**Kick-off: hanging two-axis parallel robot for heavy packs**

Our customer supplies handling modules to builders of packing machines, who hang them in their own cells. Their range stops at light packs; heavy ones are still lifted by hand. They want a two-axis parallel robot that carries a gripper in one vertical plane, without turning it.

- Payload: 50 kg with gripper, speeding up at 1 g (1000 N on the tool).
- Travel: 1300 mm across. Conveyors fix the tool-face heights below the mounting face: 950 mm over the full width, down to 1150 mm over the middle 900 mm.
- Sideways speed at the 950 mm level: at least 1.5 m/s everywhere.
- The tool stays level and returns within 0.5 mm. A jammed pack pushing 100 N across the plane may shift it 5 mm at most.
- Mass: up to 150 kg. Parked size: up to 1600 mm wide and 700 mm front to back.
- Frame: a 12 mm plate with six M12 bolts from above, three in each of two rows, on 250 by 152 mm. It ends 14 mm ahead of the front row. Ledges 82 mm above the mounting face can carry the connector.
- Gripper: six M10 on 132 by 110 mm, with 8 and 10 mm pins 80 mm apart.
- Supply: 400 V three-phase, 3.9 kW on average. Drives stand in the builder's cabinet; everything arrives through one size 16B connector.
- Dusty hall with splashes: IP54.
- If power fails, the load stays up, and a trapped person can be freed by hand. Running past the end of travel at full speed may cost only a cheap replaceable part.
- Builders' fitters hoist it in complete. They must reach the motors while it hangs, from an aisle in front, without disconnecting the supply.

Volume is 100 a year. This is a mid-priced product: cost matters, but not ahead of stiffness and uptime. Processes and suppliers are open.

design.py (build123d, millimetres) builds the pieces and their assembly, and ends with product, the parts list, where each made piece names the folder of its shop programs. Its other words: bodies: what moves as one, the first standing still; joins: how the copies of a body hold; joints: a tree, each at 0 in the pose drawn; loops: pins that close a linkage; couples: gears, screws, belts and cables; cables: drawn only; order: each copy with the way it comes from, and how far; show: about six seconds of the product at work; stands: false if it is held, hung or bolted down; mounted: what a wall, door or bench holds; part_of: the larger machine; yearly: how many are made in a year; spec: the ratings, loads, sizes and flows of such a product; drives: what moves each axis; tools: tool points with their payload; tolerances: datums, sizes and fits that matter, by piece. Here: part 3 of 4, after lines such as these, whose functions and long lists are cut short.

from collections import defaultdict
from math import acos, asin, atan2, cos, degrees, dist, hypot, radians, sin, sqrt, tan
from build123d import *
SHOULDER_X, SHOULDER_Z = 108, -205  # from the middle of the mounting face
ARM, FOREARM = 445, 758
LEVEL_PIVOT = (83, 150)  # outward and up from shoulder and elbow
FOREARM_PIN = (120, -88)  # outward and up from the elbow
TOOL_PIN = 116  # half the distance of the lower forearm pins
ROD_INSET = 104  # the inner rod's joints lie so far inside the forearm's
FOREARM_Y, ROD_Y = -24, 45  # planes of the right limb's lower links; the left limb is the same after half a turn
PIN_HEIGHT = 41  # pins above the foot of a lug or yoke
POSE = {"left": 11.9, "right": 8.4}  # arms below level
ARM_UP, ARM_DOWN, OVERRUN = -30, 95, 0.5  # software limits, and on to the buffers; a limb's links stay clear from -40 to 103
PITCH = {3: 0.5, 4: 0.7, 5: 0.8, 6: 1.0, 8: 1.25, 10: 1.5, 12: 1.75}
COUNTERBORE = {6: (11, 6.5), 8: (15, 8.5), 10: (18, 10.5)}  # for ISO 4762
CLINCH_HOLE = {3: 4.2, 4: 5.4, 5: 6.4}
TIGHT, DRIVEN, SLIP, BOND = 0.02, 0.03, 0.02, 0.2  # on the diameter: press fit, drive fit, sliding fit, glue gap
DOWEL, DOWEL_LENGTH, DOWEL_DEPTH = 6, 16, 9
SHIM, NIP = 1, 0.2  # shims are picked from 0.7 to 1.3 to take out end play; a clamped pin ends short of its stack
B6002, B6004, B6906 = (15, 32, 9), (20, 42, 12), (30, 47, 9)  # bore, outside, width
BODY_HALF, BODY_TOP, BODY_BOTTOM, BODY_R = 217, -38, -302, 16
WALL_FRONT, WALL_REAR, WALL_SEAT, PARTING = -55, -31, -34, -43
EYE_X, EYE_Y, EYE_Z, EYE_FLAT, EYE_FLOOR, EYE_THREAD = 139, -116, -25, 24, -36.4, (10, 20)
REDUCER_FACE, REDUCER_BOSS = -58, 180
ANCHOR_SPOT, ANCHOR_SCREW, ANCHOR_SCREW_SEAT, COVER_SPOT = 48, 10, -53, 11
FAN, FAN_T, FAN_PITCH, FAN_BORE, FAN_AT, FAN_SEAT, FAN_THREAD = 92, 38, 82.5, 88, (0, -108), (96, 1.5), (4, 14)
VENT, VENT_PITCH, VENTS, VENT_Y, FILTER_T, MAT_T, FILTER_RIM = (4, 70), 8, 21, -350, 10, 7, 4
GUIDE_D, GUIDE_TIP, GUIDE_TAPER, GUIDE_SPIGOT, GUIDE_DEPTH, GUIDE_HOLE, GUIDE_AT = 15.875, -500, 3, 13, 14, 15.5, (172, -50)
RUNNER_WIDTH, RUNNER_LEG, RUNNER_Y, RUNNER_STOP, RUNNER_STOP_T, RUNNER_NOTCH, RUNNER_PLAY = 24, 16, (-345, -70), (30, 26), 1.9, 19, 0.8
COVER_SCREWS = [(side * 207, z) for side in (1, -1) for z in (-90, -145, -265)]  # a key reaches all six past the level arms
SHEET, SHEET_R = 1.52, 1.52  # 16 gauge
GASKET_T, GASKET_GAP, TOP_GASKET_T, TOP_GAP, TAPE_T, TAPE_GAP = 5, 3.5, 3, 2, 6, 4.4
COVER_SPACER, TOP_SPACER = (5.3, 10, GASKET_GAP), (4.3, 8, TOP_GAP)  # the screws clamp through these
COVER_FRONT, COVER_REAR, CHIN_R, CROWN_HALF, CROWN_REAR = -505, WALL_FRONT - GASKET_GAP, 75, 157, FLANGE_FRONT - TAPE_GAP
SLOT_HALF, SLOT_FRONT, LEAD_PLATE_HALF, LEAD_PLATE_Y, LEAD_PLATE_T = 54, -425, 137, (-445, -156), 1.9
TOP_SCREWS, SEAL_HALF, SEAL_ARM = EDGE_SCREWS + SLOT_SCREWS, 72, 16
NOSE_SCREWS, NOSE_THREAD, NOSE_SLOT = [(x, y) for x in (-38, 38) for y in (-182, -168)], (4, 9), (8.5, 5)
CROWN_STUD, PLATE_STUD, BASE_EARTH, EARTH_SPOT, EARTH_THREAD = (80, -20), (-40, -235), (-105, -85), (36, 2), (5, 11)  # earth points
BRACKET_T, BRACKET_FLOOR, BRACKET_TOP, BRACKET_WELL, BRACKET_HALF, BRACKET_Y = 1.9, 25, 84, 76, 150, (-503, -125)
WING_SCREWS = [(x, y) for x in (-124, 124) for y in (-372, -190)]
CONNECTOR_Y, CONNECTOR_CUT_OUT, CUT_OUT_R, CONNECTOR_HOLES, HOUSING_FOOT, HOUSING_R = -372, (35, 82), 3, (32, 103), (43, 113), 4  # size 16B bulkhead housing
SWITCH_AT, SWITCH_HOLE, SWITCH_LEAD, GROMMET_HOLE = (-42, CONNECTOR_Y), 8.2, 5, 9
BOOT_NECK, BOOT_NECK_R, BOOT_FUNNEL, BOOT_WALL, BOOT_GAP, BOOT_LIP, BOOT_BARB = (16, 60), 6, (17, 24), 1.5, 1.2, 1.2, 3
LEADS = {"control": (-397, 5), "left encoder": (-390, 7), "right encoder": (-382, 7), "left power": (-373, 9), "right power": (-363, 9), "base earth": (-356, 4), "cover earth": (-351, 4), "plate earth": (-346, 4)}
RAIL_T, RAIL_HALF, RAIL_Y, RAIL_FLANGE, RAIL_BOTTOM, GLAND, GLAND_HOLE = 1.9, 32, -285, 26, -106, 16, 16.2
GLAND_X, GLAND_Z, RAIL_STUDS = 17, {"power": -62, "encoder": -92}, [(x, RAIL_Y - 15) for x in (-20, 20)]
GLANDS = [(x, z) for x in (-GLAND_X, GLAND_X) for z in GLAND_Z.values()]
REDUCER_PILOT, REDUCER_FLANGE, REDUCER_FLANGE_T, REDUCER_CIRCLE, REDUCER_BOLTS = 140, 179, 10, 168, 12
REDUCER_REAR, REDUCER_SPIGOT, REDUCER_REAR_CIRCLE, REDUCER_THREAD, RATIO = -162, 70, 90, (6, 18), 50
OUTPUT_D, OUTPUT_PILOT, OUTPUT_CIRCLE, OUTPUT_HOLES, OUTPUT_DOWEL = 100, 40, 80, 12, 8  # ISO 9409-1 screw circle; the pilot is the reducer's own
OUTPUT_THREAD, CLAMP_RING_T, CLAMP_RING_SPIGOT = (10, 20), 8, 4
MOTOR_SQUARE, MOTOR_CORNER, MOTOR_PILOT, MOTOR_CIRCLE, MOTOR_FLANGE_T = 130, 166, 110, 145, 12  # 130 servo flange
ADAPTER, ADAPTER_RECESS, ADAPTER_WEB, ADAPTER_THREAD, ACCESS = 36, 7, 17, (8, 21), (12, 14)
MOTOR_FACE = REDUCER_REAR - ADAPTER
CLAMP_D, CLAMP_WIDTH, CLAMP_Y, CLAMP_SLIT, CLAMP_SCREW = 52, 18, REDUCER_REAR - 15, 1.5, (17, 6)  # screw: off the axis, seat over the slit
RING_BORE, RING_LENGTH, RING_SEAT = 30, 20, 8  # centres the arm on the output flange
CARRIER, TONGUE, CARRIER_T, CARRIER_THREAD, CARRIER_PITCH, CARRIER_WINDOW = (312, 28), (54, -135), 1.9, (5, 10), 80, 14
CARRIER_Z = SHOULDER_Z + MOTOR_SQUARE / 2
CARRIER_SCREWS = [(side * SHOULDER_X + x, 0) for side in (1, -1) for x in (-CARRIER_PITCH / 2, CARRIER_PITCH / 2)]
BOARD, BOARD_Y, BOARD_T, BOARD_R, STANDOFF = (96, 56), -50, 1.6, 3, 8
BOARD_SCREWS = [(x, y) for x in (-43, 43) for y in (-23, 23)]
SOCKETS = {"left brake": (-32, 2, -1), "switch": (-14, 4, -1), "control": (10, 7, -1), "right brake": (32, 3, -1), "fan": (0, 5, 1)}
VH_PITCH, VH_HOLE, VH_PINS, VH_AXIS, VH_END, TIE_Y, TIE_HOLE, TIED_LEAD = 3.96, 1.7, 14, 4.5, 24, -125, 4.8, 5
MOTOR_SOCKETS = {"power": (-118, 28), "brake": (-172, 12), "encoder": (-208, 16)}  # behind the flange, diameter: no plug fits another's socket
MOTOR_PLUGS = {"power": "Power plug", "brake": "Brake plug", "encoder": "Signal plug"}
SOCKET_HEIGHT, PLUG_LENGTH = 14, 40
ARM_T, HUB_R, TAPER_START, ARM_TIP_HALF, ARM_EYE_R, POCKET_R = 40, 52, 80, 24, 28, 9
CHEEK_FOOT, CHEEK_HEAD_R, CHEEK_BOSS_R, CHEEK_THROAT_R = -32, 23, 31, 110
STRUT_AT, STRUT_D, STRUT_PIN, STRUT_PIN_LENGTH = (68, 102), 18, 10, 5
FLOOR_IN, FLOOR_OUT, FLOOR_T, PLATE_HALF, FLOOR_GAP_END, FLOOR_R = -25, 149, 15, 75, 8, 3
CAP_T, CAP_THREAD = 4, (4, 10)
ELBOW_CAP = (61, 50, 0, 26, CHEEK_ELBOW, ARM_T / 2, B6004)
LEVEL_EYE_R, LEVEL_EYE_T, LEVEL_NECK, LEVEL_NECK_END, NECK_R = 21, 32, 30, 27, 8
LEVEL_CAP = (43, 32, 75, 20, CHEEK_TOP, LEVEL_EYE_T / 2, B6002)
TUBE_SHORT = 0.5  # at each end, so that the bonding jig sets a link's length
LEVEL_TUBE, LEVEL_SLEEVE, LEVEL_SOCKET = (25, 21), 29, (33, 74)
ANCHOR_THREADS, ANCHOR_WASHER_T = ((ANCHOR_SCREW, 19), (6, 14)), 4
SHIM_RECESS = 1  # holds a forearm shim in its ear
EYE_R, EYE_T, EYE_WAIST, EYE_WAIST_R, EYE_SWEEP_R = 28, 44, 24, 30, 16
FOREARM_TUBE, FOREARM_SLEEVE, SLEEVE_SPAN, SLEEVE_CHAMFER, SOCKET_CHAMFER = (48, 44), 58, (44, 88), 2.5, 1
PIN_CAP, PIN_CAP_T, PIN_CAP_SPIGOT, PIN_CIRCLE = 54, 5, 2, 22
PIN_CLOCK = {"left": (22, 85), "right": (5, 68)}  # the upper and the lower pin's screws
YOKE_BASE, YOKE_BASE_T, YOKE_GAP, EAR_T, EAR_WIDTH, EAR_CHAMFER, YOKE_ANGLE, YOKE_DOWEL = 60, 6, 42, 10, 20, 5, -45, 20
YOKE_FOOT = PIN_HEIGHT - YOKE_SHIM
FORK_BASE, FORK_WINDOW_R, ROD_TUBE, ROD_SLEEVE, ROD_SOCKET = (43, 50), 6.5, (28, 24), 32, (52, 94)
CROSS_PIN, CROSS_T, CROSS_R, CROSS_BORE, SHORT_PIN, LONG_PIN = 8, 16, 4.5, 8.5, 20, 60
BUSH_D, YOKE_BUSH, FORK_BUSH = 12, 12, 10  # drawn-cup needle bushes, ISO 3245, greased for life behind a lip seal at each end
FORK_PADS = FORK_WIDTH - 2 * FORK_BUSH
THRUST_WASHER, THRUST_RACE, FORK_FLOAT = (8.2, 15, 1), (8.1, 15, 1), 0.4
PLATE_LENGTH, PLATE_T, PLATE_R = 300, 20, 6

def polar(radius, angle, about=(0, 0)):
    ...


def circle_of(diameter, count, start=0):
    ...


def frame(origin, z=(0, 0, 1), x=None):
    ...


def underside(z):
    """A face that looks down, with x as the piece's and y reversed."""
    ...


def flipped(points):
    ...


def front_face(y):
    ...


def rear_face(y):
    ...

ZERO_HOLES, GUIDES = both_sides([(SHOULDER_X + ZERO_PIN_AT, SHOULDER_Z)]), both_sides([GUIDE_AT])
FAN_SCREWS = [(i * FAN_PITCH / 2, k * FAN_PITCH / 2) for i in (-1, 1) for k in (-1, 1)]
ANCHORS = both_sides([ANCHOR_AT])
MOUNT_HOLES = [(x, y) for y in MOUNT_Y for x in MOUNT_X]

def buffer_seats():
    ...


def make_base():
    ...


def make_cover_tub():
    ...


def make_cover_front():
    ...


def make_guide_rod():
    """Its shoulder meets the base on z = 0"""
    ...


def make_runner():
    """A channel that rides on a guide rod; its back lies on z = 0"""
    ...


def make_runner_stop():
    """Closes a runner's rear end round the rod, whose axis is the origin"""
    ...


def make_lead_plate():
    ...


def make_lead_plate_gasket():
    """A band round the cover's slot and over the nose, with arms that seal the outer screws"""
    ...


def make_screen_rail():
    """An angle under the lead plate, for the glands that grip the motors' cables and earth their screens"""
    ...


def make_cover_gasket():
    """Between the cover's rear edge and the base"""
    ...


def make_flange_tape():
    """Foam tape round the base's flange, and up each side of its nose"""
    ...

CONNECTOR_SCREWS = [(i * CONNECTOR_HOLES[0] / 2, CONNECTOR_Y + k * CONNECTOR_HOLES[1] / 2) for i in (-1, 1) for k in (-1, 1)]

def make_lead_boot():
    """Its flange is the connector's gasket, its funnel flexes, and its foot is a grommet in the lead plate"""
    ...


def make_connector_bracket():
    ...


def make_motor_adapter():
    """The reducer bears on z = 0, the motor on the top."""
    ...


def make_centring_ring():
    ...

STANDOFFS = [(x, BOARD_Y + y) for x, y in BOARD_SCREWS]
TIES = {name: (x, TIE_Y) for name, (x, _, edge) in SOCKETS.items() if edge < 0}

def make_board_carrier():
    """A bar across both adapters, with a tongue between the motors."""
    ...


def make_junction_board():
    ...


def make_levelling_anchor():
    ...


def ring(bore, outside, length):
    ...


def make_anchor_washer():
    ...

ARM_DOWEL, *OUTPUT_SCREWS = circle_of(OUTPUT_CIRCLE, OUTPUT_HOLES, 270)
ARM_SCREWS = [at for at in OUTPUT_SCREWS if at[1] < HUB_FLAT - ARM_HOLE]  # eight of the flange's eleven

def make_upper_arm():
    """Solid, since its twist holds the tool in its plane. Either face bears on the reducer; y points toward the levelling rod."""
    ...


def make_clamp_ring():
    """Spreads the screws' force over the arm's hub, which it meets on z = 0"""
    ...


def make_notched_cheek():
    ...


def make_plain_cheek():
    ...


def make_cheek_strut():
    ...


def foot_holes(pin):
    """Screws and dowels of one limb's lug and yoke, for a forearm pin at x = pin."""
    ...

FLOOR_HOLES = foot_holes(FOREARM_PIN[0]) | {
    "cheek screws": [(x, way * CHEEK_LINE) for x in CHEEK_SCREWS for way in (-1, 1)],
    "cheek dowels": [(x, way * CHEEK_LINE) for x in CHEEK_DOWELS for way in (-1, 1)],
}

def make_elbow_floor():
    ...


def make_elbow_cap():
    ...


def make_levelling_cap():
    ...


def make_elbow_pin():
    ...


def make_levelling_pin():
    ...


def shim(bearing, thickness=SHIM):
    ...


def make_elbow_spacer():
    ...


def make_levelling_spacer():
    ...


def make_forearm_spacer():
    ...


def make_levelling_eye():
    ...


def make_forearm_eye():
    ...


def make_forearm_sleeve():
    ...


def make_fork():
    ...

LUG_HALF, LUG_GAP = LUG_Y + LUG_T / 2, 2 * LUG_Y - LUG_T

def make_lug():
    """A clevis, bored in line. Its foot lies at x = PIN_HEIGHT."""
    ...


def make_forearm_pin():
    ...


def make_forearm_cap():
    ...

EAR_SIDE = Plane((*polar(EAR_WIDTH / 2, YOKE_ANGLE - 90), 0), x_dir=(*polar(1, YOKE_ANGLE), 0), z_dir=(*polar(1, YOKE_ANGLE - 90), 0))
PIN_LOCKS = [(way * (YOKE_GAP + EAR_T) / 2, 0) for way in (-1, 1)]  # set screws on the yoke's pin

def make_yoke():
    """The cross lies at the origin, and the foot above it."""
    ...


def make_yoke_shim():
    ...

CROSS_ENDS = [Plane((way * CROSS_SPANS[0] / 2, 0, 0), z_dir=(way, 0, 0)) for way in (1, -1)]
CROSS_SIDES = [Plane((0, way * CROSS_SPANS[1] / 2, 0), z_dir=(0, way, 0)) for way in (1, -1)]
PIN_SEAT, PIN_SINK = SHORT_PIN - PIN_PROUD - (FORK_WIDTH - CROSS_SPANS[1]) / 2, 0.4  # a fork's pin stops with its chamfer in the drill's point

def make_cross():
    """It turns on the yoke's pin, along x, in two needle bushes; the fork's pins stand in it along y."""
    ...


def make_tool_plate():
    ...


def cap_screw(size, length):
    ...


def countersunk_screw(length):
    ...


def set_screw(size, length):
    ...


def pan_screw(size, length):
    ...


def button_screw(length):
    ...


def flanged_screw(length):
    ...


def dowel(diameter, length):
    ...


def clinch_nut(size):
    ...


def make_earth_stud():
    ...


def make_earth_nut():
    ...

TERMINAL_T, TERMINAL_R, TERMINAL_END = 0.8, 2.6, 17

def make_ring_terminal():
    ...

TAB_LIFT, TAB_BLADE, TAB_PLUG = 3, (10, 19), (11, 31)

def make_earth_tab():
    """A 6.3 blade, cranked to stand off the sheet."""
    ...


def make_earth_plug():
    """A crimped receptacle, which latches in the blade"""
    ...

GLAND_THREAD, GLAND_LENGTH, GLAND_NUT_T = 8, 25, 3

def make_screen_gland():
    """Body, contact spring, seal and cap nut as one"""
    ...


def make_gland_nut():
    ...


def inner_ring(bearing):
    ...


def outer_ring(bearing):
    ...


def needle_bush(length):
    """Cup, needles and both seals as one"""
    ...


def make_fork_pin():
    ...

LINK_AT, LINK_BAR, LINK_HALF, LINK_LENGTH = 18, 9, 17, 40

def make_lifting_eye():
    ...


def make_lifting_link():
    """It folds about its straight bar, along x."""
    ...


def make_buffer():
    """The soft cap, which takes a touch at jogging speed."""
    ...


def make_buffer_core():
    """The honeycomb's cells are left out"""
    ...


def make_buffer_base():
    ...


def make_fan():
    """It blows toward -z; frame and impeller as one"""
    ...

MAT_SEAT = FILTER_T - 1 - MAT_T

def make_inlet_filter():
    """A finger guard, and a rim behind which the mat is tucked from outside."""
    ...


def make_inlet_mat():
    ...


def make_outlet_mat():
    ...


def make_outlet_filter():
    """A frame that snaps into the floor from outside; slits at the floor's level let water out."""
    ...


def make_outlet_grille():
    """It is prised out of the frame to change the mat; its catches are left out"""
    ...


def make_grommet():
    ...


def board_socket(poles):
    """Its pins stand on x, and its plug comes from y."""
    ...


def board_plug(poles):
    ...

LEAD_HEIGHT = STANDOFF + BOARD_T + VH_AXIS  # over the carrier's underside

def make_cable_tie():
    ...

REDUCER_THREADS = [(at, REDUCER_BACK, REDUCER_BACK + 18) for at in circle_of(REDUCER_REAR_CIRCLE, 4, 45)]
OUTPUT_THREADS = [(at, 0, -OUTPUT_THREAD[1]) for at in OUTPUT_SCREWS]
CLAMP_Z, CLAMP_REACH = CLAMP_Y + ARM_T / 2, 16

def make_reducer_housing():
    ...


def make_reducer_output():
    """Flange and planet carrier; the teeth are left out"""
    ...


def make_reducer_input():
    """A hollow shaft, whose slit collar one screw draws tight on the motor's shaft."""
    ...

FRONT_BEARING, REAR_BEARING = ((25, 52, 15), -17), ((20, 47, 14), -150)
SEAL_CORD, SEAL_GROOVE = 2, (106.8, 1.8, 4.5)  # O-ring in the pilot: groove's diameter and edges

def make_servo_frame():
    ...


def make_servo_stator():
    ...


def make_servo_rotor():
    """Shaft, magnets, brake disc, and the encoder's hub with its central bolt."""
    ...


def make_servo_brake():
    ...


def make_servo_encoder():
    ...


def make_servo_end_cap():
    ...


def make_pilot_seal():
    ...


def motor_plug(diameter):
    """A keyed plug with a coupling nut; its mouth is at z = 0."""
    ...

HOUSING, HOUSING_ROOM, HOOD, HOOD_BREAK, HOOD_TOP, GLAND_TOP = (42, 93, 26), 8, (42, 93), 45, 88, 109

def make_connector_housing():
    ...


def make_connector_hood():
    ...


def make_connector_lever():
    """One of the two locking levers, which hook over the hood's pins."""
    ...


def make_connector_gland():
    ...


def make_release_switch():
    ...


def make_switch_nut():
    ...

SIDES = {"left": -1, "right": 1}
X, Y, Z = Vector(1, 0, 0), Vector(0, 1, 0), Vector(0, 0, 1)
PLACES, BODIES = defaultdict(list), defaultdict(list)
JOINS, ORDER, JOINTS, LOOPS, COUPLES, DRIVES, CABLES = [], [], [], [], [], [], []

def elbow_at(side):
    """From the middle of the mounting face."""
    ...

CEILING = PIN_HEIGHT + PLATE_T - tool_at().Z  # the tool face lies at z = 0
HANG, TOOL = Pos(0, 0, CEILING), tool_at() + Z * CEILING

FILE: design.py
def reach(x, depth):
    moves = {}
    for side, way in SIDES.items():
        out = way * x + TOOL_PIN - FOREARM_PIN[0] - SHOULDER_X
        down = depth + SHOULDER_Z + FOREARM_PIN[1] - PIN_HEIGHT - PLATE_T
        span = hypot(out, down)
        moves[f"{side} shoulder"] = round(degrees(atan2(down, out) - acos((ARM**2 + span**2 - FOREARM**2) / (2 * ARM * span))) - POSE[side], 1)
    return moves


def stand(piece, place, body="frame"):
    """Stands a copy on a body, and gives its name."""
    PLACES[piece].append(place)
    BODIES[body].append(f"{piece}-{len(PLACES[piece])}")
    return BODIES[body][-1]


def stand_all(piece, face, points, body="frame"):
    return [stand(piece, face * Pos(*point), body) for point in points]


def step(copies, way=None, travel=None):
    copies = [copies] if isinstance(copies, str) else copies
    return {"put": copies} if way is None else {"put": copies, "from": list(Vector(way)), "travel": travel}


def led(copies, *moves):
    """A step whose way, from its place outward, has a corner."""
    return step(copies) | {"path": [list(Vector(move)) for move in moves]}


def group(name, steps, way, travel):
    return [{"group": name, "steps": steps}, step("@" + name, way, travel)]


def join(kind, copies, to):
    JOINS.extend([copy, to, kind] for copy in ([copies] if isinstance(copies, str) else copies))


def hinge(name, on, moves, at, axis, **more):
    JOINTS.append({"name": name, "type": "hinge", "on": on, "moves": moves, "at": list(at), "axis": list(axis), **more})


def loop(a, b, at, axis):
    LOOPS.append({"between": [a, b], "at": list(at), "axis": list(axis)})


def fit_bearings(kind, bearing, width, at, eye, eye_body, pin_body):
    """Two bearings with their spacer in an eye whose middle is at; gives the steps that put them in."""
    steps = []
    for way in (1, -1):
        place = frame(at + Y * way * (width / 2 - bearing[2]), Y * way)
        outer, inner = stand(f"{kind} bearing outer ring", place, eye_body), stand(f"{kind} bearing inner ring", place, pin_body)
        join("press", outer, eye)
        steps.append(step([outer, inner], Y * way, 20))
    steps.insert(1, step(stand(f"{kind} spacer", frame(at, Y), pin_body), -Y, 40))
    return steps


def fit_pivot(kind, cap, at, body):
    """A pin through the elbow bracket, with a cap screwed to each cheek."""
    steps = [step(stand(f"{kind} pin", frame(at, Y), body), -Y, 100)]
    for way in (-1, 1):
        face = frame(at + Y * way * cap[4], Y * way, X * -way) * Rot(0, 0, cap[2])
        steps.append(step(stand(f"{kind} shim", frame(at + Y * way * cap[5], Y * way), body), Y * way, 50))
        steps.append(step(stand(f"{kind} cap", face, body), Y * way, 50))
        steps.append(step(stand_all("Cap screw", face * Pos(0, 0, CAP_T), circle_of(cap[1], 4), body), Y * way, 30))
    return steps


def fit_forearm_pin(at, clock, body):
    """Both caps clamp ears, shims, inner rings and spacer into one stack."""
    across = Vector(cos(radians(clock)), 0, sin(radians(clock)))
    steps = [step(stand("Forearm pin", frame(at, Y, across), body), -Y, 120)]
    for way in (-1, 1):
        face = frame(at + Y * way * LUG_HALF, Y * way, across)
        steps.append(step(stand("Forearm cap", face, body), Y * way, 20))
        steps.append(step(stand_all("Pin screw", face * Pos(0, 0, PIN_CAP_T), circle_of(PIN_CIRCLE, 4), body), Y * way, 30))
    return steps


YOKE_AXIS = Vector(*polar(1, YOKE_ANGLE))

def fit_feet(side, face, pin_x, hangs, plate, body):
    """A limb's lug and yoke on the face of an elbow floor (hangs = -1) or of the tool plate (1)."""
    holes, out = foot_holes(pin_x), Z * hangs
    at = lambda point, height: (face * Pos(*point, hangs * height)).position
    thick = FLOOR_T if hangs < 0 else PLATE_T
    dowels = [stand("Dowel", frame(at(point, high - DOWEL_LENGTH), out), body) for kind, high in (("lug dowels", DOWEL_LENGTH / 2), ("yoke dowels", YOKE_BASE_T)) for point in holes[kind]]
    join("press", dowels, plate)
    pivot = at((pin_x, FOREARM_Y), PIN_HEIGHT)
    lug = stand("Lug", frame(pivot, Y * SIDES[side], -out), body)
    shims = [stand("Forearm shim", frame(pivot + Y * way * EYE_T / 2, Y * way), body) for way in (-1, 1)]
    join("glue", shims, lug)
    place = frame(at((pin_x - ROD_INSET, ROD_Y), PIN_HEIGHT), -out, X if hangs < 0 else Y)
    packing, yoke = stand("Yoke shim", place * Pos(0, 0, YOKE_FOOT), body), stand("Yoke", place, body)
    races = [stand("Thrust race", frame(place.position - YOKE_AXIS * way * YOKE_GAP / 2, YOKE_AXIS * way), body) for way in (1, -1)]
    join("glue", races, yoke)
    sunk = COUNTERBORE[6][1]
    screws = [stand("Foot screw", frame(at(point, -thick + sunk * (hangs > 0)), -out), body) for point in holes["lug screws"]]
    screws += [stand("Foot screw" if hangs > 0 else "Yoke screw", frame(at(point, sunk - thick), -out), body) for point in holes["yoke screws"]]
    steps = [step(dowels, out, 25), step(packing, out, 25), step([lug, yoke], out, 25), step(screws, -out, 45)]
    return steps + [led(one, axis * way * 5, out * 60) for pair, axis in ((shims, Y), (races, YOKE_AXIS)) for one, way in zip(pair, (1, -1))]


def fit_yoke_pin(at, way, body, out=EAR_SIDE.z_dir):
    """The pin slides in by hand, and a set screw in each ear locks it."""
    side = Pos(at) * Location(EAR_SIDE)
    pin_ = stand("Yoke pin", frame(at - YOKE_AXIS * LONG_PIN / 2, YOKE_AXIS), body)
    return [step(pin_, YOKE_AXIS * way, 70), led(stand_all("Set screw", side, PIN_LOCKS, body), EAR_SIDE.z_dir * 15, out * 120)]


def fit_cardan(at, toward, across, fork, rod, body):
    """On the bench: bushes and washers on the cross, the cross in the fork, its pins, and the fork's bushes over them."""
    place = frame(at, YOKE_AXIS.cross(across), YOKE_AXIS)
    cross = stand("Cross", place, body)
    steps, later = [step(cross)], []
    for k, end, side in zip((1, -1), CROSS_ENDS, CROSS_SIDES):
        inner, washers = stand("Yoke bush", place * Location(end) * Pos(0, 0, -YOKE_BUSH), body), [stand("Thrust washer", place * Location(face), body) for face in (end, side)]
        pin_, outer = stand("Fork pin", place * Location(side) * Pos(0, 0, -PIN_SEAT), body), stand("Fork bush", frame(at + across * k * FORK_PADS / 2, across * k), rod)
        join("press", [inner, pin_], cross)
        join("glue", washers, cross)
        join("press", outer, fork)
        steps += [step(inner, YOKE_AXIS * k, 15), step(washers[0], YOKE_AXIS * k, 10), step(washers[1], across * k, 10)]
        later += [step(pin_, across * k, 25), step(outer, across * k, 15)]
    return [*group(body, steps, -toward, 40), *later]


def arm_place(side):
    """One arm is the other turned over."""
    shoulder = Vector(SIDES[side] * SHOULDER_X, 0, SHOULDER_Z)
    return HANG * frame(shoulder, -Y * SIDES[side], elbow_at(side) - shoulder)


def hub_place(side, y):
    """A face of the arm's hub, seen from the rear, with its y toward the levelling rod."""
    shoulder = Vector(SIDES[side] * SHOULDER_X, 0, SHOULDER_Z)
    return HANG * frame(shoulder + Y * y, Y, (shoulder - elbow_at(side)) * SIDES[side])


def fit_drive(side):
    """Reducer, adapter and servo of one shoulder"""
    arm, rotor = f"{side} arm", f"{side} rotor"
    axis = Vector(SIDES[side] * SHOULDER_X, 0, CEILING + SHOULDER_Z)
    fixed, turning, forward = [lambda y, z=z, x=x: frame(axis + Y * y, z, x) for z, x in ((Y, -X), (Y, Z), (-Y, X))]
    flange = hub_place(side, -ARM_T / 2)
    housing, output, shaft = stand("Reducer housing", fixed(-ARM_T / 2)), stand("Reducer output", flange, arm), stand("Reducer input", turning(-ARM_T / 2), rotor)
    motor = {name: stand("Servo " + name, fixed(MOTOR_FACE)) for name in ("frame", "stator", "brake", "encoder", "end cap")}
    motor["rotor"] = stand("Servo rotor", turning(MOTOR_FACE), rotor)
    for name, (_, z) in (("front", FRONT_BEARING), ("rear", REAR_BEARING)):
        motor[name] = stand(f"Servo {name} bearing", fixed(MOTOR_FACE + z))
    seal = stand("Pilot seal", fixed(MOTOR_FACE + (SEAL_GROOVE[1] + SEAL_GROOVE[2]) / 2))
    join("clamp", shaft, motor["rotor"])
    ORDER.extend([
        step([housing, output, shaft], -Y, 160),
        step(stand_all("Reducer screw", forward(REDUCER_FACE - REDUCER_FLANGE_T), circle_of(REDUCER_CIRCLE, REDUCER_BOLTS, 15)), -Y, 40),
        step(stand("Motor adapter", forward(REDUCER_REAR)), -Y, 80),
        step(stand_all("Drive screw", forward(REDUCER_REAR - ADAPTER_WEB), circle_of(REDUCER_REAR_CIRCLE, 4, 45)), -Y, 100),
        *group(f"{side} servo", [step(list(motor.values())), step(seal, Y, 60)], -Y, 70),
        step(stand_all("Drive screw", forward(MOTOR_FACE - MOTOR_FLANGE_T), circle_of(MOTOR_CIRCLE, 4, 45)), -Y, 40),
        step(stand("Clamp screw", frame(axis + Vector(CLAMP_SCREW[0], CLAMP_Y, CLAMP_SCREW[1])), rotor), Z, 90),
        step(stand("Access plug", frame(axis + Vector(CLAMP_SCREW[0], CLAMP_Y, MOTOR_SQUARE / 2))), Z, 15),
    ])
    plugs = {name: stand(MOTOR_PLUGS[name], frame(axis + Vector(0, MOTOR_FACE + z, MOTOR_SQUARE / 2 + 4), Z, -X)) for name, (z, _) in MOTOR_SOCKETS.items()}
    ORDER.append(step(list(plugs.values()), Z, 15))
    hinge(f"{side} shoulder", "frame", arm, axis, Y * SIDES[side], range=[ARM_UP - POSE[side], ARM_DOWN - POSE[side]])
    hinge(f"{side} motor", "frame", rotor, axis, Y * SIDES[side])
    COUPLES.append({"follows": f"{side} motor", "drive": f"{side} shoulder", "ratio": RATIO, "between": [shaft, output], "unit": True})
    # 8.6 N m x 50 x 0.94; the drive limits the peak to twice that; 250 degrees a second is 2083 rpm
    DRIVES.append({"joint": f"{side} shoulder", "by": [motor["stator"], motor["rotor"]], "rated": 400, "peak": 800, "speed": 250, "brake": True})
    return output


def fit_limb(side, output):
    """Upper arm, levelling rod, elbow bracket, forearm and inner rod; gives the steps that pin them to the tool plate."""
    way = SIDES[side]
    arm, level, elbow, forearm, rod = [f"{side} {name}" for name in ("arm", "levelling rod", "elbow", "forearm", "inner rod")]
    shoulder, joint = Vector(way * SHOULDER_X, 0, CEILING + SHOULDER_Z), elbow_at(side) + Z * CEILING
    out = (joint - shoulder).normalized()
    bracket = frame(joint, Z, X * way)
    on_bracket = lambda x, y, z: (bracket * Pos(x, y, z)).position

    on_arm = lambda point, y: frame((arm_place(side) * Pos(*point)).position + Y * y, Y)
    pin_, centring = stand("Arm dowel", on_arm(ARM_DOWEL, -ARM_T / 2 - 10), arm), stand("Centring ring", on_arm((0, 0), -ARM_T / 2 - RING_SEAT), arm)
    join("press", pin_, output)
    join("glue", centring, output)
    beam = stand("Upper arm", arm_place(side), arm)
    ORDER.extend([step([pin_, centring], Y, 15), *group(arm, [step(beam), *fit_bearings("Elbow", B6004, ARM_T, joint, beam, arm, elbow)], Y, 70)])
    hub = hub_place(side, ARM_T / 2)
    ORDER.extend([step(stand("Clamp ring", hub, arm), Y, 20), step(stand_all("Arm screw", hub * Pos(0, 0, CLAMP_RING_T), ARM_SCREWS, arm), Y, 70)])
    hinge(elbow, arm, elbow, joint, Y)

    head = on_bracket(LEVEL_PIVOT[0], 0, LEVEL_PIVOT[1])
    root = head - out * ARM
    tube = stand("Levelling tube", frame(root + out * (LEVEL_SOCKET[0] + TUBE_SHORT), out), level)
    steps = [step(tube)]
    for at, toward, holder in ((root, out, "frame"), (head, -out, elbow)):
        eye = stand("Levelling eye", frame(at, Y, toward), level)
        join("glue", eye, tube)
        steps += [step(eye, -toward, 50), *fit_bearings("Levelling", B6002, LEVEL_EYE_T, at, eye, level, holder)]
    end = frame(root + Y * LEVEL_EYE_T / 2, Y)
    ORDER.extend([*group(level, steps, Y, 70), step(stand("Anchor washer", end), Y, 10), step(stand("Washer screw", end * Pos(0, 0, ANCHOR_WASHER_T)), Y, 25)])
    hinge(level, "frame", level, root, Y)
    loop(level, elbow, head, Y)

    under = bracket * Pos(0, 0, CHEEK_FOOT - FLOOR_T)
    floor = stand("Elbow floor", under, elbow)
    dowels = stand_all("Dowel", under * Pos(0, 0, FLOOR_T - DOWEL_LENGTH / 2), FLOOR_HOLES["cheek dowels"], elbow)
    join("press", dowels, floor)
    cheeks = [step(stand("Notched cheek", bracket * frame((0, 0, 0), -Y, X), elbow)), step(stand("Cheek strut", frame(on_bracket(STRUT_AT[0], 0, STRUT_AT[1]), Y), elbow), Y * way, 15), step(stand("Plain cheek", bracket * frame((0, 0, 0), Y, -X), elbow), Y * way, 15)]
    steps = [step(floor), step(dowels, Z, 25), *fit_feet(side, under, FOREARM_PIN[0], -1, floor, elbow), *group(f"{side} cheeks", cheeks, Z, 30)]
    steps.append(step([stand("Cheek screw", under * frame((*at, COUNTERBORE[8][1]), -Z), elbow) for at in FLOOR_HOLES["cheek screws"]], -Z, 35))
    ORDER.extend([*group(elbow, steps, X * way, 220), *fit_pivot("Elbow", ELBOW_CAP, joint, elbow), *fit_pivot("Levelling", LEVEL_CAP, head, elbow)])

    upper = on_bracket(FOREARM_PIN[0], FOREARM_Y, FOREARM_PIN[1])
    lower = TOOL + Vector(way * TOOL_PIN, way * FOREARM_Y, 0)
    down = (lower - upper).normalized()
    tube = stand("Forearm tube", frame(upper + down * (SLEEVE_SPAN[0] + TUBE_SHORT), down), forearm)
    steps = [step(tube)]
    for at, toward, holder in ((upper, down, elbow), (lower, -down, "tool")):
        sleeve, eye = stand("Forearm sleeve", frame(at + toward * SLEEVE_SPAN[0], toward), forearm), stand("Forearm eye", frame(at, Y, toward), forearm)
        join("glue", [sleeve, eye], tube)
        steps += [step(sleeve, -toward, 55), step(eye, -toward, 85), *fit_bearings("Forearm", B6906, EYE_T, at, eye, forearm, holder)]
    ORDER.extend([*group(forearm, steps, -Z, 90), *fit_forearm_pin(upper, PIN_CLOCK[side][0], elbow)])
    hinge(forearm, elbow, forearm, upper, Y)
    if side == "left":
        hinge("tool plate", forearm, "tool", lower, Y)
    else:
        loop(forearm, "tool", lower, Y)

    shift = Vector(-way * ROD_INSET, way * (ROD_Y - FOREARM_Y), 0)
    across = YOKE_AXIS.cross(down).normalized()
    tube = stand("Inner tube", frame(upper + shift + down * (ROD_SOCKET[0] + TUBE_SHORT), down), rod)
    steps = [step(tube)]
    for at, toward, body in ((upper + shift, down, f"{side} upper cross"), (lower + shift, -down, f"{side} lower cross")):
        fork = stand("Fork", frame(at, across, toward), rod)
        join("glue", fork, tube)
        steps += [step(fork, -toward, 50), *fit_cardan(at, toward, across, fork, rod, body)]
    ORDER.extend([*group(rod, steps, -Z, 60), *fit_yoke_pin(upper + shift, -way, elbow)])
    hinge(f"{side} upper yoke", elbow, f"{side} upper cross", upper + shift, YOKE_AXIS)
    hinge(f"{side} upper fork", f"{side} upper cross", rod, upper + shift, across)
    hinge(f"{side} lower fork", rod, f"{side} lower cross", lower + shift, across)
    for ear in (-1, 1):
        loop(f"{side} lower cross", "tool", lower + shift + YOKE_AXIS * ear * (YOKE_GAP + EAR_T) / 2, YOKE_AXIS)
    return [*fit_forearm_pin(lower, PIN_CLOCK[side][1], "tool"), *fit_yoke_pin(lower + shift, -way, "tool", Z if way > 0 else EAR_SIDE.z_dir)]


def fit_base():
    base = stand("Base", HANG)
    rear, front = [lambda y, face=face: HANG * Location(face(y)) for face in (rear_face, front_face)]
    ORDER.append(step(base))
    for side, way in SIDES.items():
        eye, link = HANG * frame((way * EYE_X, EYE_Y, EYE_Z), X * way, Y), f"{side} lifting link"
        ORDER.append(step([stand("Lifting eye", eye), stand("Lifting link", eye * Pos(0, 0, LINK_AT), link)], X * way, 25))
        hinge(link, "frame", link, (eye * Pos(0, 0, LINK_AT)).position, -Y * way, slack=True)
    ORDER.extend([step(stand_all("Levelling anchor", rear(WALL_SEAT), ANCHORS), Y, 20), step(stand_all("Anchor screw", front(ANCHOR_SCREW_SEAT), ANCHORS), -Y, 35)])
    ORDER.extend(step([stand(part, HANG * Location(seat)) for part in ("Buffer base", "Buffer core", "Buffer")], seat.z_dir, 15) for seat in buffer_seats())
    earth = front(WALL_FRONT + EARTH_SPOT[1]) * Pos(*BASE_EARTH) * Rot(0, 0, 180)
    ORDER.extend([step(stand("Ring terminal", earth), -Y, 15), step(stand("Earth screw", earth * Pos(0, 0, TERMINAL_T)), -Y, 20)])
    seat = rear(WALL_REAR - FAN_SEAT[1]) * Pos(*FAN_AT)
    guard = seat * Pos(0, 0, FAN_T)
    ORDER.extend([step(stand("Fan", seat), Y, 70), step([stand("Inlet filter", guard), stand("Inlet mat", guard * Pos(0, 0, MAT_SEAT))], Y, 30)])
    ORDER.append(step(stand_all("Fan screw", guard * Pos(0, 0, FILTER_T), FAN_SCREWS), Y, 70))
    return base


def fit_earth(face, sheet, thickness, way, terminal=("Ring terminal",)):
    """A clinch stud with a terminal and a nut; face lies on the far side of the sheet."""
    stud = stand("Earth stud", face)
    join("press", stud, sheet)
    return [step(stud, -way, 15), step([stand(part, face * Pos(0, 0, thickness)) for part in terminal], way, 15), step(stand("Earth nut", face * Pos(0, 0, thickness + TERMINAL_T)), way, 15)]


def fit_board():
    face = HANG * Pos(0, CLAMP_Y, CARRIER_Z)
    top = face * Pos(0, BOARD_Y, STANDOFF + BOARD_T)
    carrier, standoffs, ties = stand("Board carrier", face), stand_all("Standoff", face, STANDOFFS), stand_all("Cable tie", face, TIES.values())
    join("press", standoffs, carrier)
    join("snap", ties, carrier)
    board = stand("Junction board", top * Pos(0, 0, -BOARD_T))
    steps = [step(carrier), step(standoffs, -Z, 12), step(ties, Z, 10), step(board, Z, 15)]
    for x, poles, edge in SOCKETS.values():
        pair = [stand(f"{part} {poles}-pole", top * Pos(x, edge * VH_PINS) * Rot(0, 0, 90 - 90 * edge)) for part in ("Socket", "Plug")]
        join("solder", pair[0], board)
        steps.append(step(pair, Z, 10))
    steps.append(step(stand_all("Board screw", top, BOARD_SCREWS), Z, 15))
    ORDER.extend([{"group": "board", "steps": steps}, led("@board", Z * 55, -Y * 300), step(stand_all("Carrier screw", face * Pos(0, 0, CARRIER_T), CARRIER_SCREWS), Z, 20)])


def fit_lead_plate(base):
    """With the screen rail, and the seals and guide rods that the cover meets."""
    tape, gasket = stand("Flange tape", HANG), stand("Cover gasket", HANG * Location(front_face(WALL_FRONT)))
    join("glue", [tape, gasket], base)
    rods = stand_all("Guide rod", HANG * Location(front_face(WALL_FRONT)), GUIDES)
    join("press", rods, base)
    ORDER.extend([step(gasket, -Y, 400), step(tape, -Y, 120), step(rods, -Y, 25), step(stand_all("Cover spacer", HANG * Location(front_face(WALL_FRONT)), COVER_SCREWS), -Y, 15)])
    under = HANG * Pos(0, 0, TOP_GAP)
    plate, foam = stand("Lead plate", under), stand("Lead plate gasket", under * Pos(0, 0, -TOP_GASKET_T))
    grommet = stand("Grommet", under * Pos(*SWITCH_AT))
    join("glue", foam, plate)
    join("snap", grommet, plate)
    top = HANG * Location(underside(TOP_GAP + LEAD_PLATE_T))
    earth = fit_earth(top * Pos(*flipped([PLATE_STUD])[0]) * Rot(0, 0, 90), plate, LEAD_PLATE_T, -Z)
    studs = stand_all("Earth stud", top, flipped(RAIL_STUDS))
    join("press", studs, plate)
    rail = [step(studs, Z, 15), step(stand("Screen rail", HANG), -Z, 15), step(stand_all("Earth nut", top * Pos(0, 0, LEAD_PLATE_T + RAIL_T), flipped(RAIL_STUDS)), -Z, 15)]
    glands = HANG * Location(rear_face(RAIL_Y))
    rail += [step(stand_all("Screen gland", glands, GLANDS), Y, 15), step(stand_all("Gland nut", glands * Pos(0, 0, -RAIL_T - GLAND_NUT_T), GLANDS), -Y, 15)]
    steps = [step(plate), *earth, *rail, step(grommet, -Z, 10), step(foam, -Z, 120), step(stand_all("Top spacer", HANG, NOSE_SCREWS + TOP_SCREWS), -Z, 10)]
    ORDER.extend([*group("lead plate", steps, Z, 120), step(stand_all("Nose screw", under * Pos(0, 0, LEAD_PLATE_T), NOSE_SCREWS), Z, 15)])
    return plate


def fit_connector(plate):
    """The bracket is screwed to the customer's frame by its wings. Until then it stands on the lead plate: four M4 x 35, with washers
    and 21 mm transit sleeves, go down through its driver holes in place of the first and last screws beside the slot"""
    floor = HANG * Pos(0, 0, BRACKET_FLOOR + BRACKET_T)
    bracket, boot = stand("Connector bracket", HANG), stand("Lead boot", HANG)
    nuts = stand_all("Hardened clinch nut", HANG * Location(underside(BRACKET_FLOOR)), flipped(CONNECTOR_SCREWS))
    join("press", nuts, bracket)
    join("snap", boot, plate)
    seat = floor * Pos(0, CONNECTOR_Y, BOOT_GAP)
    unit = [stand("Connector housing", seat), stand("Connector hood", seat), stand("Connector gland", seat * Pos(0, 0, HOOD_TOP)), *[stand("Connector lever", seat * Rot(0, 0, turn)) for turn in (0, 180)]]
    steps = [step(bracket), step(nuts, -Z, 10), step(boot, Z, 35), step(unit, Z, 20), step(stand_all("Connector screw", floor * Pos(0, 0, BOOT_GAP + 4), CONNECTOR_SCREWS), Z, 20)]
    steps += [step(stand("Release switch", floor * Pos(*SWITCH_AT)), Z, 15), step(stand("Switch nut", floor * Pos(*SWITCH_AT, -BRACKET_T - 3)), -Z, 10)]
    ORDER.extend([*group("connector", steps, Z, 60), step(stand_all("Wing screw", HANG * Pos(0, 0, BRACKET_TOP), WING_SCREWS), Z, 15)])


def fit_cover():
    """It slides on over the finished wiring, and comes off again by its own screws."""
    tub, front = stand("Cover tub", HANG), stand("Cover front", HANG)
    # A TIG corner seam, ground flush. The cover is coated next; its nuts and stud are pressed in first, and masked.
    join("weld", front, tub)
    runners = []
    for side, way in SIDES.items():
        runner = stand("Runner", HANG * frame((way * GUIDE_AT[0], RUNNER_Y[1], BODY_TOP - SHEET), -Z, X))
        stop = stand("Runner stop", HANG * Location(rear_face(RUNNER_Y[1])) * Pos(-way * GUIDE_AT[0], GUIDE_AT[1]))
        # TIG fillets hold the stop, and spot welds at 40 mm pitch the runner.
        join("weld", stop, runner)
        join("weld", runner, tub)
        runners += group(f"{side} runner", [step(runner), step(stop, Y, 10)], -Y, 450)
    rear_nuts, top_nuts = stand_all("Cover nut", HANG * Location(front_face(COVER_REAR - SHEET)), COVER_SCREWS), stand_all("Clinch nut", HANG * Location(underside(-SHEET)), flipped(TOP_SCREWS))
    join("press", rear_nuts, tub)
    join("press", top_nuts, front)
    earth = fit_earth(HANG * Location(front_face(CROWN_REAR)) * Pos(*CROWN_STUD), front, SHEET, -Y, ("Earth tab", "Earth plug"))
    earth[1:] = [led(one["put"], -Y * 20, -Z * 80, Y * 160) for one in earth[1:]]  # through the open back, once the cover is coated
    exit_filter = [stand(f"Outlet {part}", HANG * Pos(0, 0, BODY_BOTTOM)) for part in ("filter", "mat", "grille")]
    join("snap", exit_filter[0], tub)
    steps = [step(tub), step(rear_nuts, -Y, 460), *runners, *group("cover front", [step(front), step(top_nuts, -Z, 320), earth[0]], -Y, 350), *earth[1:], step(exit_filter, -Z, 15)]
    ORDER.extend([*group("cover", steps, -Y, 460), step(stand_all("Cover screw", HANG * Location(rear_face(WALL_SEAT)), COVER_SCREWS), Y, 40)])
    ORDER.append(step(stand_all("Top screw", HANG * Pos(0, 0, TOP_GAP + LEAD_PLATE_T), TOP_SCREWS), Z, 15))


def fit_robot():
    base = fit_base()
    outputs = {side: fit_drive(side) for side in SIDES}
    fit_board()
    fit_connector(fit_lead_plate(base))
    fit_cover()
    last = [one for side in SIDES for one in fit_limb(side, outputs[side])]
    top = TOOL - Z * PIN_HEIGHT
    plate = stand("Tool plate", Pos(top - Z * PLATE_T), "tool")
    steps = [step(plate), *[one for side, way in SIDES.items() for one in fit_feet(side, frame(top, Z, X * way), TOOL_PIN, 1, plate, "tool")]]
    ORDER.extend([*group("tool", steps, -Z, 100), *last])
    ORDER.append(step(stand_all("Mounting bolt", HANG, MOUNT_HOLES), Z, 120))


fit_robot()


def copies(piece, shape):
    return [place * shape for place in PLACES[piece]]


if __name__ == "__main__":
    assembly = Compound(children=[
        *copies("Base", make_base()),  # Base
        *copies("Cover tub", make_cover_tub()),  # Cover tub
        *copies("Cover front", make_cover_front()),  # Cover front
        *copies("Runner", make_runner()),  # Runner
        *copies("Runner stop", make_runner_stop()),  # Runner stop
        *copies("Guide rod", make_guide_rod()),  # Guide rod
        *copies("Cover gasket", make_cover_gasket()),  # Cover gasket
        *copies("Lead plate", make_lead_plate()),  # Lead plate
        *copies("Lead plate gasket", make_lead_plate_gasket()),  # Lead plate gasket
        *copies("Screen rail", make_screen_rail()),  # Screen rail
        *copies("Lead boot", make_lead_boot()),  # Lead boot
        *copies("Connector bracket", make_connector_bracket()),  # Connector bracket
        *copies("Motor adapter", make_motor_adapter()),  # Motor adapter
        *copies("Centring ring", make_centring_ring()),  # Centring ring
        *copies("Board carrier", make_board_carrier()),  # Board carrier
        *copies("Junction board", make_junction_board()),  # Junction board
        *copies("Levelling anchor", make_levelling_anchor()),  # Levelling anchor
        *copies("Anchor washer", make_anchor_washer()),  # Anchor washer
        *copies("Upper arm", make_upper_arm()),  # Upper arm
        *copies("Clamp ring", make_clamp_ring()),  # Clamp ring
        *copies("Notched cheek", make_notched_cheek()),  # Notched cheek
        *copies("Plain cheek", make_plain_cheek()),  # Plain cheek
        *copies("Cheek strut", make_cheek_strut()),  # Cheek strut
        *copies("Elbow floor", make_elbow_floor()),  # Elbow floor
        *copies("Elbow cap", make_elbow_cap()),  # Elbow cap
        *copies("Elbow pin", make_elbow_pin()),  # Elbow pin
        *copies("Elbow spacer", make_elbow_spacer()),  # Elbow spacer
        *copies("Levelling eye", make_levelling_eye()),  # Levelling eye
        *copies("Levelling cap", make_levelling_cap()),  # Levelling cap
        *copies("Levelling pin", make_levelling_pin()),  # Levelling pin
        *copies("Levelling spacer", make_levelling_spacer()),  # Levelling spacer
        *copies("Lug", make_lug()),  # Lug
        *copies("Forearm eye", make_forearm_eye()),  # Forearm eye
        *copies("Forearm sleeve", make_forearm_sleeve()),  # Forearm sleeve
        *copies("Forearm pin", make_forearm_pin()),  # Forearm pin
        *copies("Forearm cap", make_forearm_cap()),  # Forearm cap
        *copies("Forearm spacer", make_forearm_spacer()),  # Forearm spacer
        *copies("Yoke", make_yoke()),  # Yoke
        *copies("Yoke shim", make_yoke_shim()),  # Yoke shim
        *copies("Cross", make_cross()),  # Cross
        *copies("Fork", make_fork()),  # Fork
        *copies("Tool plate", make_tool_plate()),  # Tool plate
        *copies("Levelling tube", ring(*LEVEL_TUBE[::-1], ARM - 2 * (LEVEL_SOCKET[0] + TUBE_SHORT))),  # Levelling tube
        *copies("Forearm tube", ring(*FOREARM_TUBE[::-1], FOREARM - 2 * (SLEEVE_SPAN[0] + TUBE_SHORT))),  # Forearm tube
        *copies("Inner tube", ring(*ROD_TUBE[::-1], FOREARM - 2 * (ROD_SOCKET[0] + TUBE_SHORT))),  # Inner tube
        *copies("Reducer housing", make_reducer_housing()),  # Reducer housing
        *copies("Reducer output", make_reducer_output()),  # Reducer output
        *copies("Reducer input", make_reducer_input()),  # Reducer input
        *copies("Servo frame", make_servo_frame()),  # Servo frame
        *copies("Servo stator", make_servo_stator()),  # Servo stator
        *copies("Servo rotor", make_servo_rotor()),  # Servo rotor
        *copies("Servo front bearing", ring(FRONT_BEARING[0][0] + SLIP, *FRONT_BEARING[0][1:])),  # Servo front bearing
        *copies("Servo rear bearing", ring(REAR_BEARING[0][0] + SLIP, *REAR_BEARING[0][1:])),  # Servo rear bearing
        *copies("Servo brake", make_servo_brake()),  # Servo brake
        *copies("Servo encoder", make_servo_encoder()),  # Servo encoder
        *copies("Servo end cap", make_servo_end_cap()),  # Servo end cap
        *copies("Pilot seal", make_pilot_seal()),  # Pilot seal
        *copies("Power plug", motor_plug(MOTOR_SOCKETS["power"][1])),  # Power plug
        *copies("Brake plug", motor_plug(MOTOR_SOCKETS["brake"][1])),  # Brake plug
        *copies("Signal plug", motor_plug(MOTOR_SOCKETS["encoder"][1])),  # Signal plug
        *copies("Connector housing", make_connector_housing()),  # Connector housing
        *copies("Connector hood", make_connector_hood()),  # Connector hood
        *copies("Connector lever", make_connector_lever()),  # Connector lever
        *copies("Connector gland", make_connector_gland()),  # Connector gland
        *copies("Release switch", make_release_switch()),  # Release switch
        *copies("Switch nut", make_switch_nut()),  # Switch nut
        *copies("Screen gland", make_screen_gland()),  # Screen gland
        *copies("Gland nut", make_gland_nut()),  # Gland nut
        *copies("Grommet", make_grommet()),  # Grommet
        *copies("Cable tie", make_cable_tie()),  # Cable tie
        *copies("Socket 2-pole", board_socket(2)),  # Socket 2-pole
        *copies("Plug 2-pole", board_plug(2)),  # Plug 2-pole
        *copies("Socket 3-pole", board_socket(3)),  # Socket 3-pole
        *copies("Plug 3-pole", board_plug(3)),  # Plug 3-pole
        *copies("Socket 4-pole", board_socket(4)),  # Socket 4-pole
        *copies("Plug 4-pole", board_plug(4)),  # Plug 4-pole
        *copies("Socket 5-pole", board_socket(5)),  # Socket 5-pole
        *copies("Plug 5-pole", board_plug(5)),  # Plug 5-pole
        *copies("Socket 7-pole", board_socket(7)),  # Socket 7-pole
        *copies("Plug 7-pole", board_plug(7)),  # Plug 7-pole
        *copies("Fan", make_fan()),  # Fan
        *copies("Inlet filter", make_inlet_filter()),  # Inlet filter
        *copies("Inlet mat", make_inlet_mat()),  # Inlet mat
        *copies("Outlet filter", make_outlet_filter()),  # Outlet filter
        *copies("Outlet mat", make_outlet_mat()),  # Outlet mat
        *copies("Outlet grille", make_outlet_grille()),  # Outlet grille
        *copies("Lifting eye", make_lifting_eye()),  # Lifting eye
        *copies("Lifting link", make_lifting_link()),  # Lifting link
        *copies("Buffer", make_buffer()),  # Buffer
        *copies("Buffer core", make_buffer_core()),  # Buffer core
        *copies("Buffer base", make_buffer_base()),  # Buffer base

        *copies("Flange tape", make_flange_tape()),  # Flange tape
        *copies("Elbow bearing outer ring", outer_ring(B6004)),  # Elbow bearing outer ring
        *copies("Elbow bearing inner ring", inner_ring(B6004)),  # Elbow bearing inner ring
        *copies("Levelling bearing outer ring", outer_ring(B6002)),  # Levelling bearing outer ring
        *copies("Levelling bearing inner ring", inner_ring(B6002)),  # Levelling bearing inner ring
        *copies("Forearm bearing outer ring", outer_ring(B6906)),  # Forearm bearing outer ring
        *copies("Forearm bearing inner ring", inner_ring(B6906)),  # Forearm bearing inner ring
        *copies("Elbow shim", shim(B6004)),  # Elbow shim
        *copies("Levelling shim", shim(B6002)),  # Levelling shim
        *copies("Forearm shim", shim(B6906, SHIM + SHIM_RECESS)),  # Forearm shim
        *copies("Cover spacer", ring(*COVER_SPACER)),  # Cover spacer
        *copies("Top spacer", ring(*TOP_SPACER)),  # Top spacer
        *copies("Yoke bush", needle_bush(YOKE_BUSH)),  # Yoke bush
        *copies("Fork bush", needle_bush(FORK_BUSH)),  # Fork bush
        *copies("Thrust washer", ring(*THRUST_WASHER)),  # Thrust washer
        *copies("Thrust race", ring(*THRUST_RACE)),  # Thrust race
        *copies("Yoke pin", dowel(CROSS_PIN, LONG_PIN)),  # Yoke pin
        *copies("Fork pin", make_fork_pin()),  # Fork pin
        *copies("Dowel", dowel(DOWEL, DOWEL_LENGTH)),  # Dowel
        *copies("Arm dowel", dowel(OUTPUT_DOWEL, 20)),  # Arm dowel
        *copies("Mounting bolt", cap_screw(12, 30)),  # Mounting bolt
        *copies("Arm screw", cap_screw(OUTPUT_THREAD[0], 65)),  # Arm screw
        *copies("Drive screw", cap_screw(8, 30)),  # Drive screw
        *copies("Anchor screw", cap_screw(ANCHOR_SCREW, 25)),  # Anchor screw
        *copies("Cheek screw", cap_screw(8, 20)),  # Cheek screw
        *copies("Reducer screw", cap_screw(6, 25)),  # Reducer screw
        *copies("Foot screw", cap_screw(6, 30)),  # Foot screw
        *copies("Yoke screw", cap_screw(6, 25)),  # Yoke screw
        *copies("Clamp screw", cap_screw(6, 20)),  # Clamp screw
        *copies("Washer screw", cap_screw(6, 16)),  # Washer screw
        *copies("Cover screw", cap_screw(5, 30)),  # Cover screw
        *copies("Carrier screw", cap_screw(5, 10)),  # Carrier screw
        *copies("Earth screw", cap_screw(5, 10)),  # Earth screw
        *copies("Access plug", set_screw(12, 10)),  # Access plug
        *copies("Fan screw", cap_screw(4, 60)),  # Fan screw
        *copies("Top screw", button_screw(10)),  # Top screw
        *copies("Nose screw", flanged_screw(10)),  # Nose screw
        *copies("Cap screw", countersunk_screw(12)),  # Cap screw
        *copies("Pin screw", countersunk_screw(16)),  # Pin screw
        *copies("Set screw", set_screw(4, 6)),  # Set screw
        *copies("Connector screw", pan_screw(4, 10)),  # Connector screw
        *copies("Wing screw", pan_screw(4, 8)),  # Wing screw
        *copies("Board screw", pan_screw(3, 6)),  # Board screw
        *copies("Cover nut", clinch_nut(5)),  # Cover nut
        *copies("Clinch nut", clinch_nut(4)),  # Clinch nut
        *copies("Hardened clinch nut", clinch_nut(4)),  # Hardened clinch nut
        *copies("Standoff", ring(3, CLINCH_HOLE[3], STANDOFF)),  # Standoff
        *copies("Earth stud", make_earth_stud()),  # Earth stud
        *copies("Earth nut", make_earth_nut()),  # Earth nut
        *copies("Ring terminal", make_ring_terminal()),  # Ring terminal
        *copies("Earth tab", make_earth_tab()),  # Earth tab
        *copies("Earth plug", make_earth_plug()),  # Earth plug
    ])


# ================================================================ product
def cable(diameter, finish, *points):
    CABLES.append({"d": diameter, "finish": finish, "through": [["frame", [x, y, CEILING + z], list(way)] for (x, y, z), way in points]})


def lay_cables():
    """All leads lie on the frame; beside the cover's slot they keep under its rear lip. Stripped cores are drawn as thick as their sheath"""
    plug = lambda way, name: (way * SHOULDER_X, MOTOR_FACE + MOTOR_SOCKETS[name][0], CARRIER_Z + 4 + PLUG_LENGTH)
    on_board = lambda name: (SOCKETS[name][0], CLAMP_Y + BOARD_Y + SOCKETS[name][2] * (VH_PINS + VH_END), CARRIER_Z + LEAD_HEIGHT)
    tied = lambda name: [((TIES[name][0], CLAMP_Y + TIE_Y - 5, CARRIER_Z + LEAD_HEIGHT), Y), (on_board(name), Y)]
    lead = lambda name, finish, *points: cable(LEADS[name][1], finish, *[((0, LEADS[name][0], z), -Z) for z in (BRACKET_FLOOR + BRACKET_T + BOOT_GAP + HOUSING_ROOM, -4)], *points)
    for side, way in SIDES.items():
        at = lambda x, y, z: (way * x, y, z)

        def looped(name, sag):
            """Down from the boot, under the gland's level, and up into the gland."""
            y, z, mouth = LEADS[f"{side} {name}"][0], GLAND_Z[name], RAIL_Y - GLAND_THREAD
            return [(at(7, y, z - sag + 32), -Z), (at(13, y + 32, z - sag), Y), (at(GLAND_X, mouth, z), Y), (at(GLAND_X, RAIL_Y + GLAND_LENGTH, z), Y)]

        lead(f"{side} power", "black rubber", *looped("power", 8), (at(62, -215, -62), X * way), (at(108, -260, -62), -Y), (at(108, -282, -62), -Y), (plug(way, "power"), -Z))
        lead(f"{side} encoder", "green plastic", *looped("encoder", 12), (at(77, -200, -85), X * way), (at(140, -260, -72), -Y), (at(135, -360, -62), at(-0.2, -1, 0)), (at(122, -388, -68), at(-0.6, -0.7, -0.4)), (plug(way, "encoder"), -Z))
        cable(TIED_LEAD, "grey plastic", (plug(way, "brake"), Z), (at(86, -366, -74), (-way, 0.2, 0)), (at(56, -355, -100), (-way * 0.5, 0.3, -0.8)), *tied(f"{side} brake"))
    lead("control", "black rubber", ((0, -400, -96), -Z), ((4, -370, -128), Y), *tied("control"))
    cable(SWITCH_LEAD, "grey plastic", *[((*SWITCH_AT, z), -Z) for z in (BRACKET_FLOOR + BRACKET_T - 8, -6)], ((-34, -388, -96), -Z), ((-24, -358, -128), (0.25, 1, 0)), *tied("switch"))
    cable(4, "black rubber", ((FAN_AT[0], WALL_REAR - FAN_SEAT[1], FAN_AT[1]), -Y), (on_board("fan"), -Y))
    terminal = (BASE_EARTH[0] - TERMINAL_END, WALL_FRONT + EARTH_SPOT[1] - TERMINAL_R, BASE_EARTH[1])
    lead("base earth", "green plastic", ((-20, -342, -38), (-0.75, 0.6, -0.2)), ((-44, -295, -38), Y), ((-44, -215, -38), Y), ((-100, -165, -70), (-0.7, 0.65, -0.3)), ((-150, -90, -85), Y), (terminal, (0.9, 0.4, 0)))
    # a loop of slack lets the cover slide out to its stops, where this lead is unplugged
    slack = [((20, -337, -34), (0.75, 0.6, -0.2)), ((75, -312, -34), (0.95, 0.3, 0)), ((135, -255, -28), (0.2, 1, 0)), ((140, -198, -22), Y)]
    lead("cover earth", "green plastic", *slack, ((CROWN_STUD[0] + TAB_PLUG[1], CROWN_REAR - SHEET - TAB_LIFT, CROWN_STUD[1]), -X))
    lead("plate earth", "green plastic", ((-16, -332, -24), (-0.75, 0.65, 0)), ((PLATE_STUD[0], -290, -20), (0, 0.95, 0.3)), ((PLATE_STUD[0], PLATE_STUD[1] - TERMINAL_END, TOP_GAP - TERMINAL_R), (0, 0.95, 0.3)))


def made(name, material, finish):
    return {name: {"folder": name.lower().replace(" ", "_"), "material": material, "finish": finish}}


def thread(size, holes, male=False, pitch=None):
    return [{"male": male, "d": size, "pitch": pitch or PITCH[size], "from": [*at, start], "to": [*at, end]} for at, start, end in holes]


def socket_threads(*names):
    ends = lambda z: {"from": [0, MOTOR_SQUARE / 2 + SOCKET_HEIGHT, z], "to": [0, MOTOR_SQUARE / 2 + 4, z]}
    return {"threads": [{"male": True, "d": MOTOR_SOCKETS[name][1], "pitch": 1, **ends(MOTOR_SOCKETS[name][0])} for name in names]}


def plug_thread(name):
    return {"threads": thread(MOTOR_SOCKETS[name][1], [((0, 0), 0, SOCKET_HEIGHT - 4)], False, 1)}


def unit(name, **parts):
    return {piece.replace("_", " "): {"bought": name, "finish": finish, "grams": grams, **dict(*more)} for piece, (finish, grams, *more) in parts.items()}


AL6061, AL7075, ALLOY, C45, DC01 = "aluminium 6061-T6", "aluminium 7075-T6", "alloy steel 42CrMo4", "steel C45", "steel DC01"
BLACK, WHITE, BRIGHT, CARBON = "#2b2b2d anodised", "white paint", "aluminium", "#141414 plastic"
MADE = [
    ("Base", "cast iron", WHITE), ("Cover tub", DC01, WHITE), ("Cover front", DC01, WHITE), ("Lead plate", DC01, WHITE),
    ("Runner", DC01, WHITE), ("Runner stop", DC01, WHITE), ("Guide rod", C45, "blackened steel"),
    ("Screen rail", "galvanised steel DX51D", "zinc steel"), ("Lead boot", "rubber EPDM", "#d5d7d4 rubber"),
    ("Cover gasket", "foam", "grey rubber"), ("Lead plate gasket", "foam", "grey rubber"),  # self-adhesive, closed-cell EPDM
    ("Connector bracket", "stainless steel 304", "stainless steel"), ("Board carrier", "galvanised steel DX51D", "zinc steel"), ("Junction board", "FR4", "green plastic"),
    ("Motor adapter", AL6061, BRIGHT), ("Centring ring", C45, "blackened steel"), ("Clamp ring", C45, "blackened steel"), ("Yoke shim", "stainless steel 304", "stainless steel"),
    ("Levelling anchor", ALLOY, "blackened steel"), ("Anchor washer", C45, "blackened steel"),
    ("Upper arm", AL6061, BLACK), ("Notched cheek", AL6061, BLACK), ("Plain cheek", AL6061, BLACK), ("Cheek strut", AL6061, BLACK), ("Elbow floor", AL6061, BLACK),
    ("Elbow cap", AL7075, BLACK), ("Levelling cap", AL7075, BLACK), ("Forearm cap", AL7075, BLACK), ("Lug", AL7075, BLACK), ("Yoke", AL7075, BLACK), ("Tool plate", AL6061, BLACK),
    ("Levelling eye", AL7075, BRIGHT), ("Forearm eye", AL7075, BRIGHT), ("Forearm sleeve", AL6061, BRIGHT), ("Fork", AL7075, BRIGHT), ("Cross", ALLOY, "blackened steel"),
    ("Elbow pin", ALLOY, "blackened steel"), ("Levelling pin", ALLOY, "blackened steel"), ("Forearm pin", ALLOY, "blackened steel"),
    ("Elbow spacer", C45, "blackened steel"), ("Levelling spacer", C45, "blackened steel"), ("Forearm spacer", C45, "blackened steel"),
]
# Every screw of the drives and the moving links is set with medium threadlocker, and the access plugs with sealant.
STANDARD = {
    "Mounting bolt": "ISO4762 M12x30", "Arm screw": "ISO4762 M10x65", "Drive screw": "ISO4762 M8x30", "Anchor screw": "ISO4762 M10x25", "Cheek screw": "ISO4762 M8x20",
    "Reducer screw": "ISO4762 M6x25", "Foot screw": "ISO4762 M6x30", "Yoke screw": "ISO4762 M6x25", "Clamp screw": "ISO4762 M6x20", "Washer screw": "ISO4762 M6x16", "Cover screw": "ISO4762 M5x30",
    "Carrier screw": "ISO4762 M5x10", "Earth screw": "ISO4762 M5x10", "Access plug": "ISO4026 M12x10", "Fan screw": "ISO4762 M4x60", "Top screw": "ISO7380 M4x10",
    "Cap screw": "ISO10642 M4x12", "Pin screw": "ISO10642 M4x16", "Set screw": "ISO4026 M4x6",
    "Connector screw": "ISO7045 M4x10", "Board screw": "ISO7045 M3x6", "Cover nut": "CLINCH M5", "Clinch nut": "CLINCH M4", "Standoff": "STANDOFF M3x8",
    "Earth stud": "STUD M5x12", "Earth nut": "ISO4032 M5", "Dowel": "ISO2338 6x16", "Arm dowel": "ISO2338 8x20",
    "Pilot seal": "ORING 106.8x2", "Elbow bearing outer ring": "BEARING 6004", "Elbow bearing inner ring": "BEARING 6004",
    "Levelling bearing outer ring": "BEARING 6002", "Levelling bearing inner ring": "BEARING 6002",
}
PIECES = {name: entry for row in MADE for name, entry in made(*row).items()} | {name: {"bought": size} for name, size in STANDARD.items()}
PIECES |= {"Wing screw": {"bought": "ISO7045 M4x8", "hosted": True}}
PIECES |= {"Hardened clinch nut": {"bought": "CLINCH M4", "finish": "stainless steel"}}  # the precipitation-hardened kind that is sold for stainless sheet
for name in ("Mounting bolt", "Cap screw", "Pin screw", "Foot screw", "Set screw", "Top screw", "Fan screw", "Earth screw"):
    PIECES[name]["finish"] = "zinc steel"
CLAMP_THREAD = {"male": False, "d": 6, "pitch": PITCH[6], "from": [-CLAMP_SLIT / 2, CLAMP_SCREW[0], CLAMP_Z], "to": [-CLAMP_REACH, CLAMP_SCREW[0], CLAMP_Z]}
PIECES |= unit(
    "planetary reducer size 140, flange output with M10 threads, clamp hub 22, 50:1, 650 N m rated, 1000 N m peak, 1950 N m emergency stop, 12 kN radial",
    Reducer_housing=("dark grey paint", 8500, {"threads": thread(8, REDUCER_THREADS)}), Reducer_output=("steel", 6500, {"threads": thread(OUTPUT_THREAD[0], OUTPUT_THREADS)}), Reducer_input=("steel", 900, {"threads": [CLAMP_THREAD]}))
PIECES |= unit(
    "AC servo motor 130 flange, 400 V 1800 W, 8.6 N m, plain shaft, with 24 V 20 N m brake, thermal protector and geared multi-turn absolute encoder",
    Servo_frame=("black paint", 2300, socket_threads("power", "brake")), Servo_stator=("copper", 4000), Servo_rotor=("steel", 2500), Servo_front_bearing=("steel", 130), Servo_rear_bearing=("steel", 110),
    Servo_brake=("zinc steel", 1300), Servo_encoder=("aluminium", 120), Servo_end_cap=("black paint", 300, socket_threads("encoder")))
PIECES |= unit("heavy-duty connector size 16B, modular insert 500 V 16 A, two levers, M32 gland", Connector_housing=("#4a4c4e paint", 220), Connector_hood=("#58595b paint", 260), Connector_lever=("#303236 plastic", 25), Connector_gland=("chrome", 70))
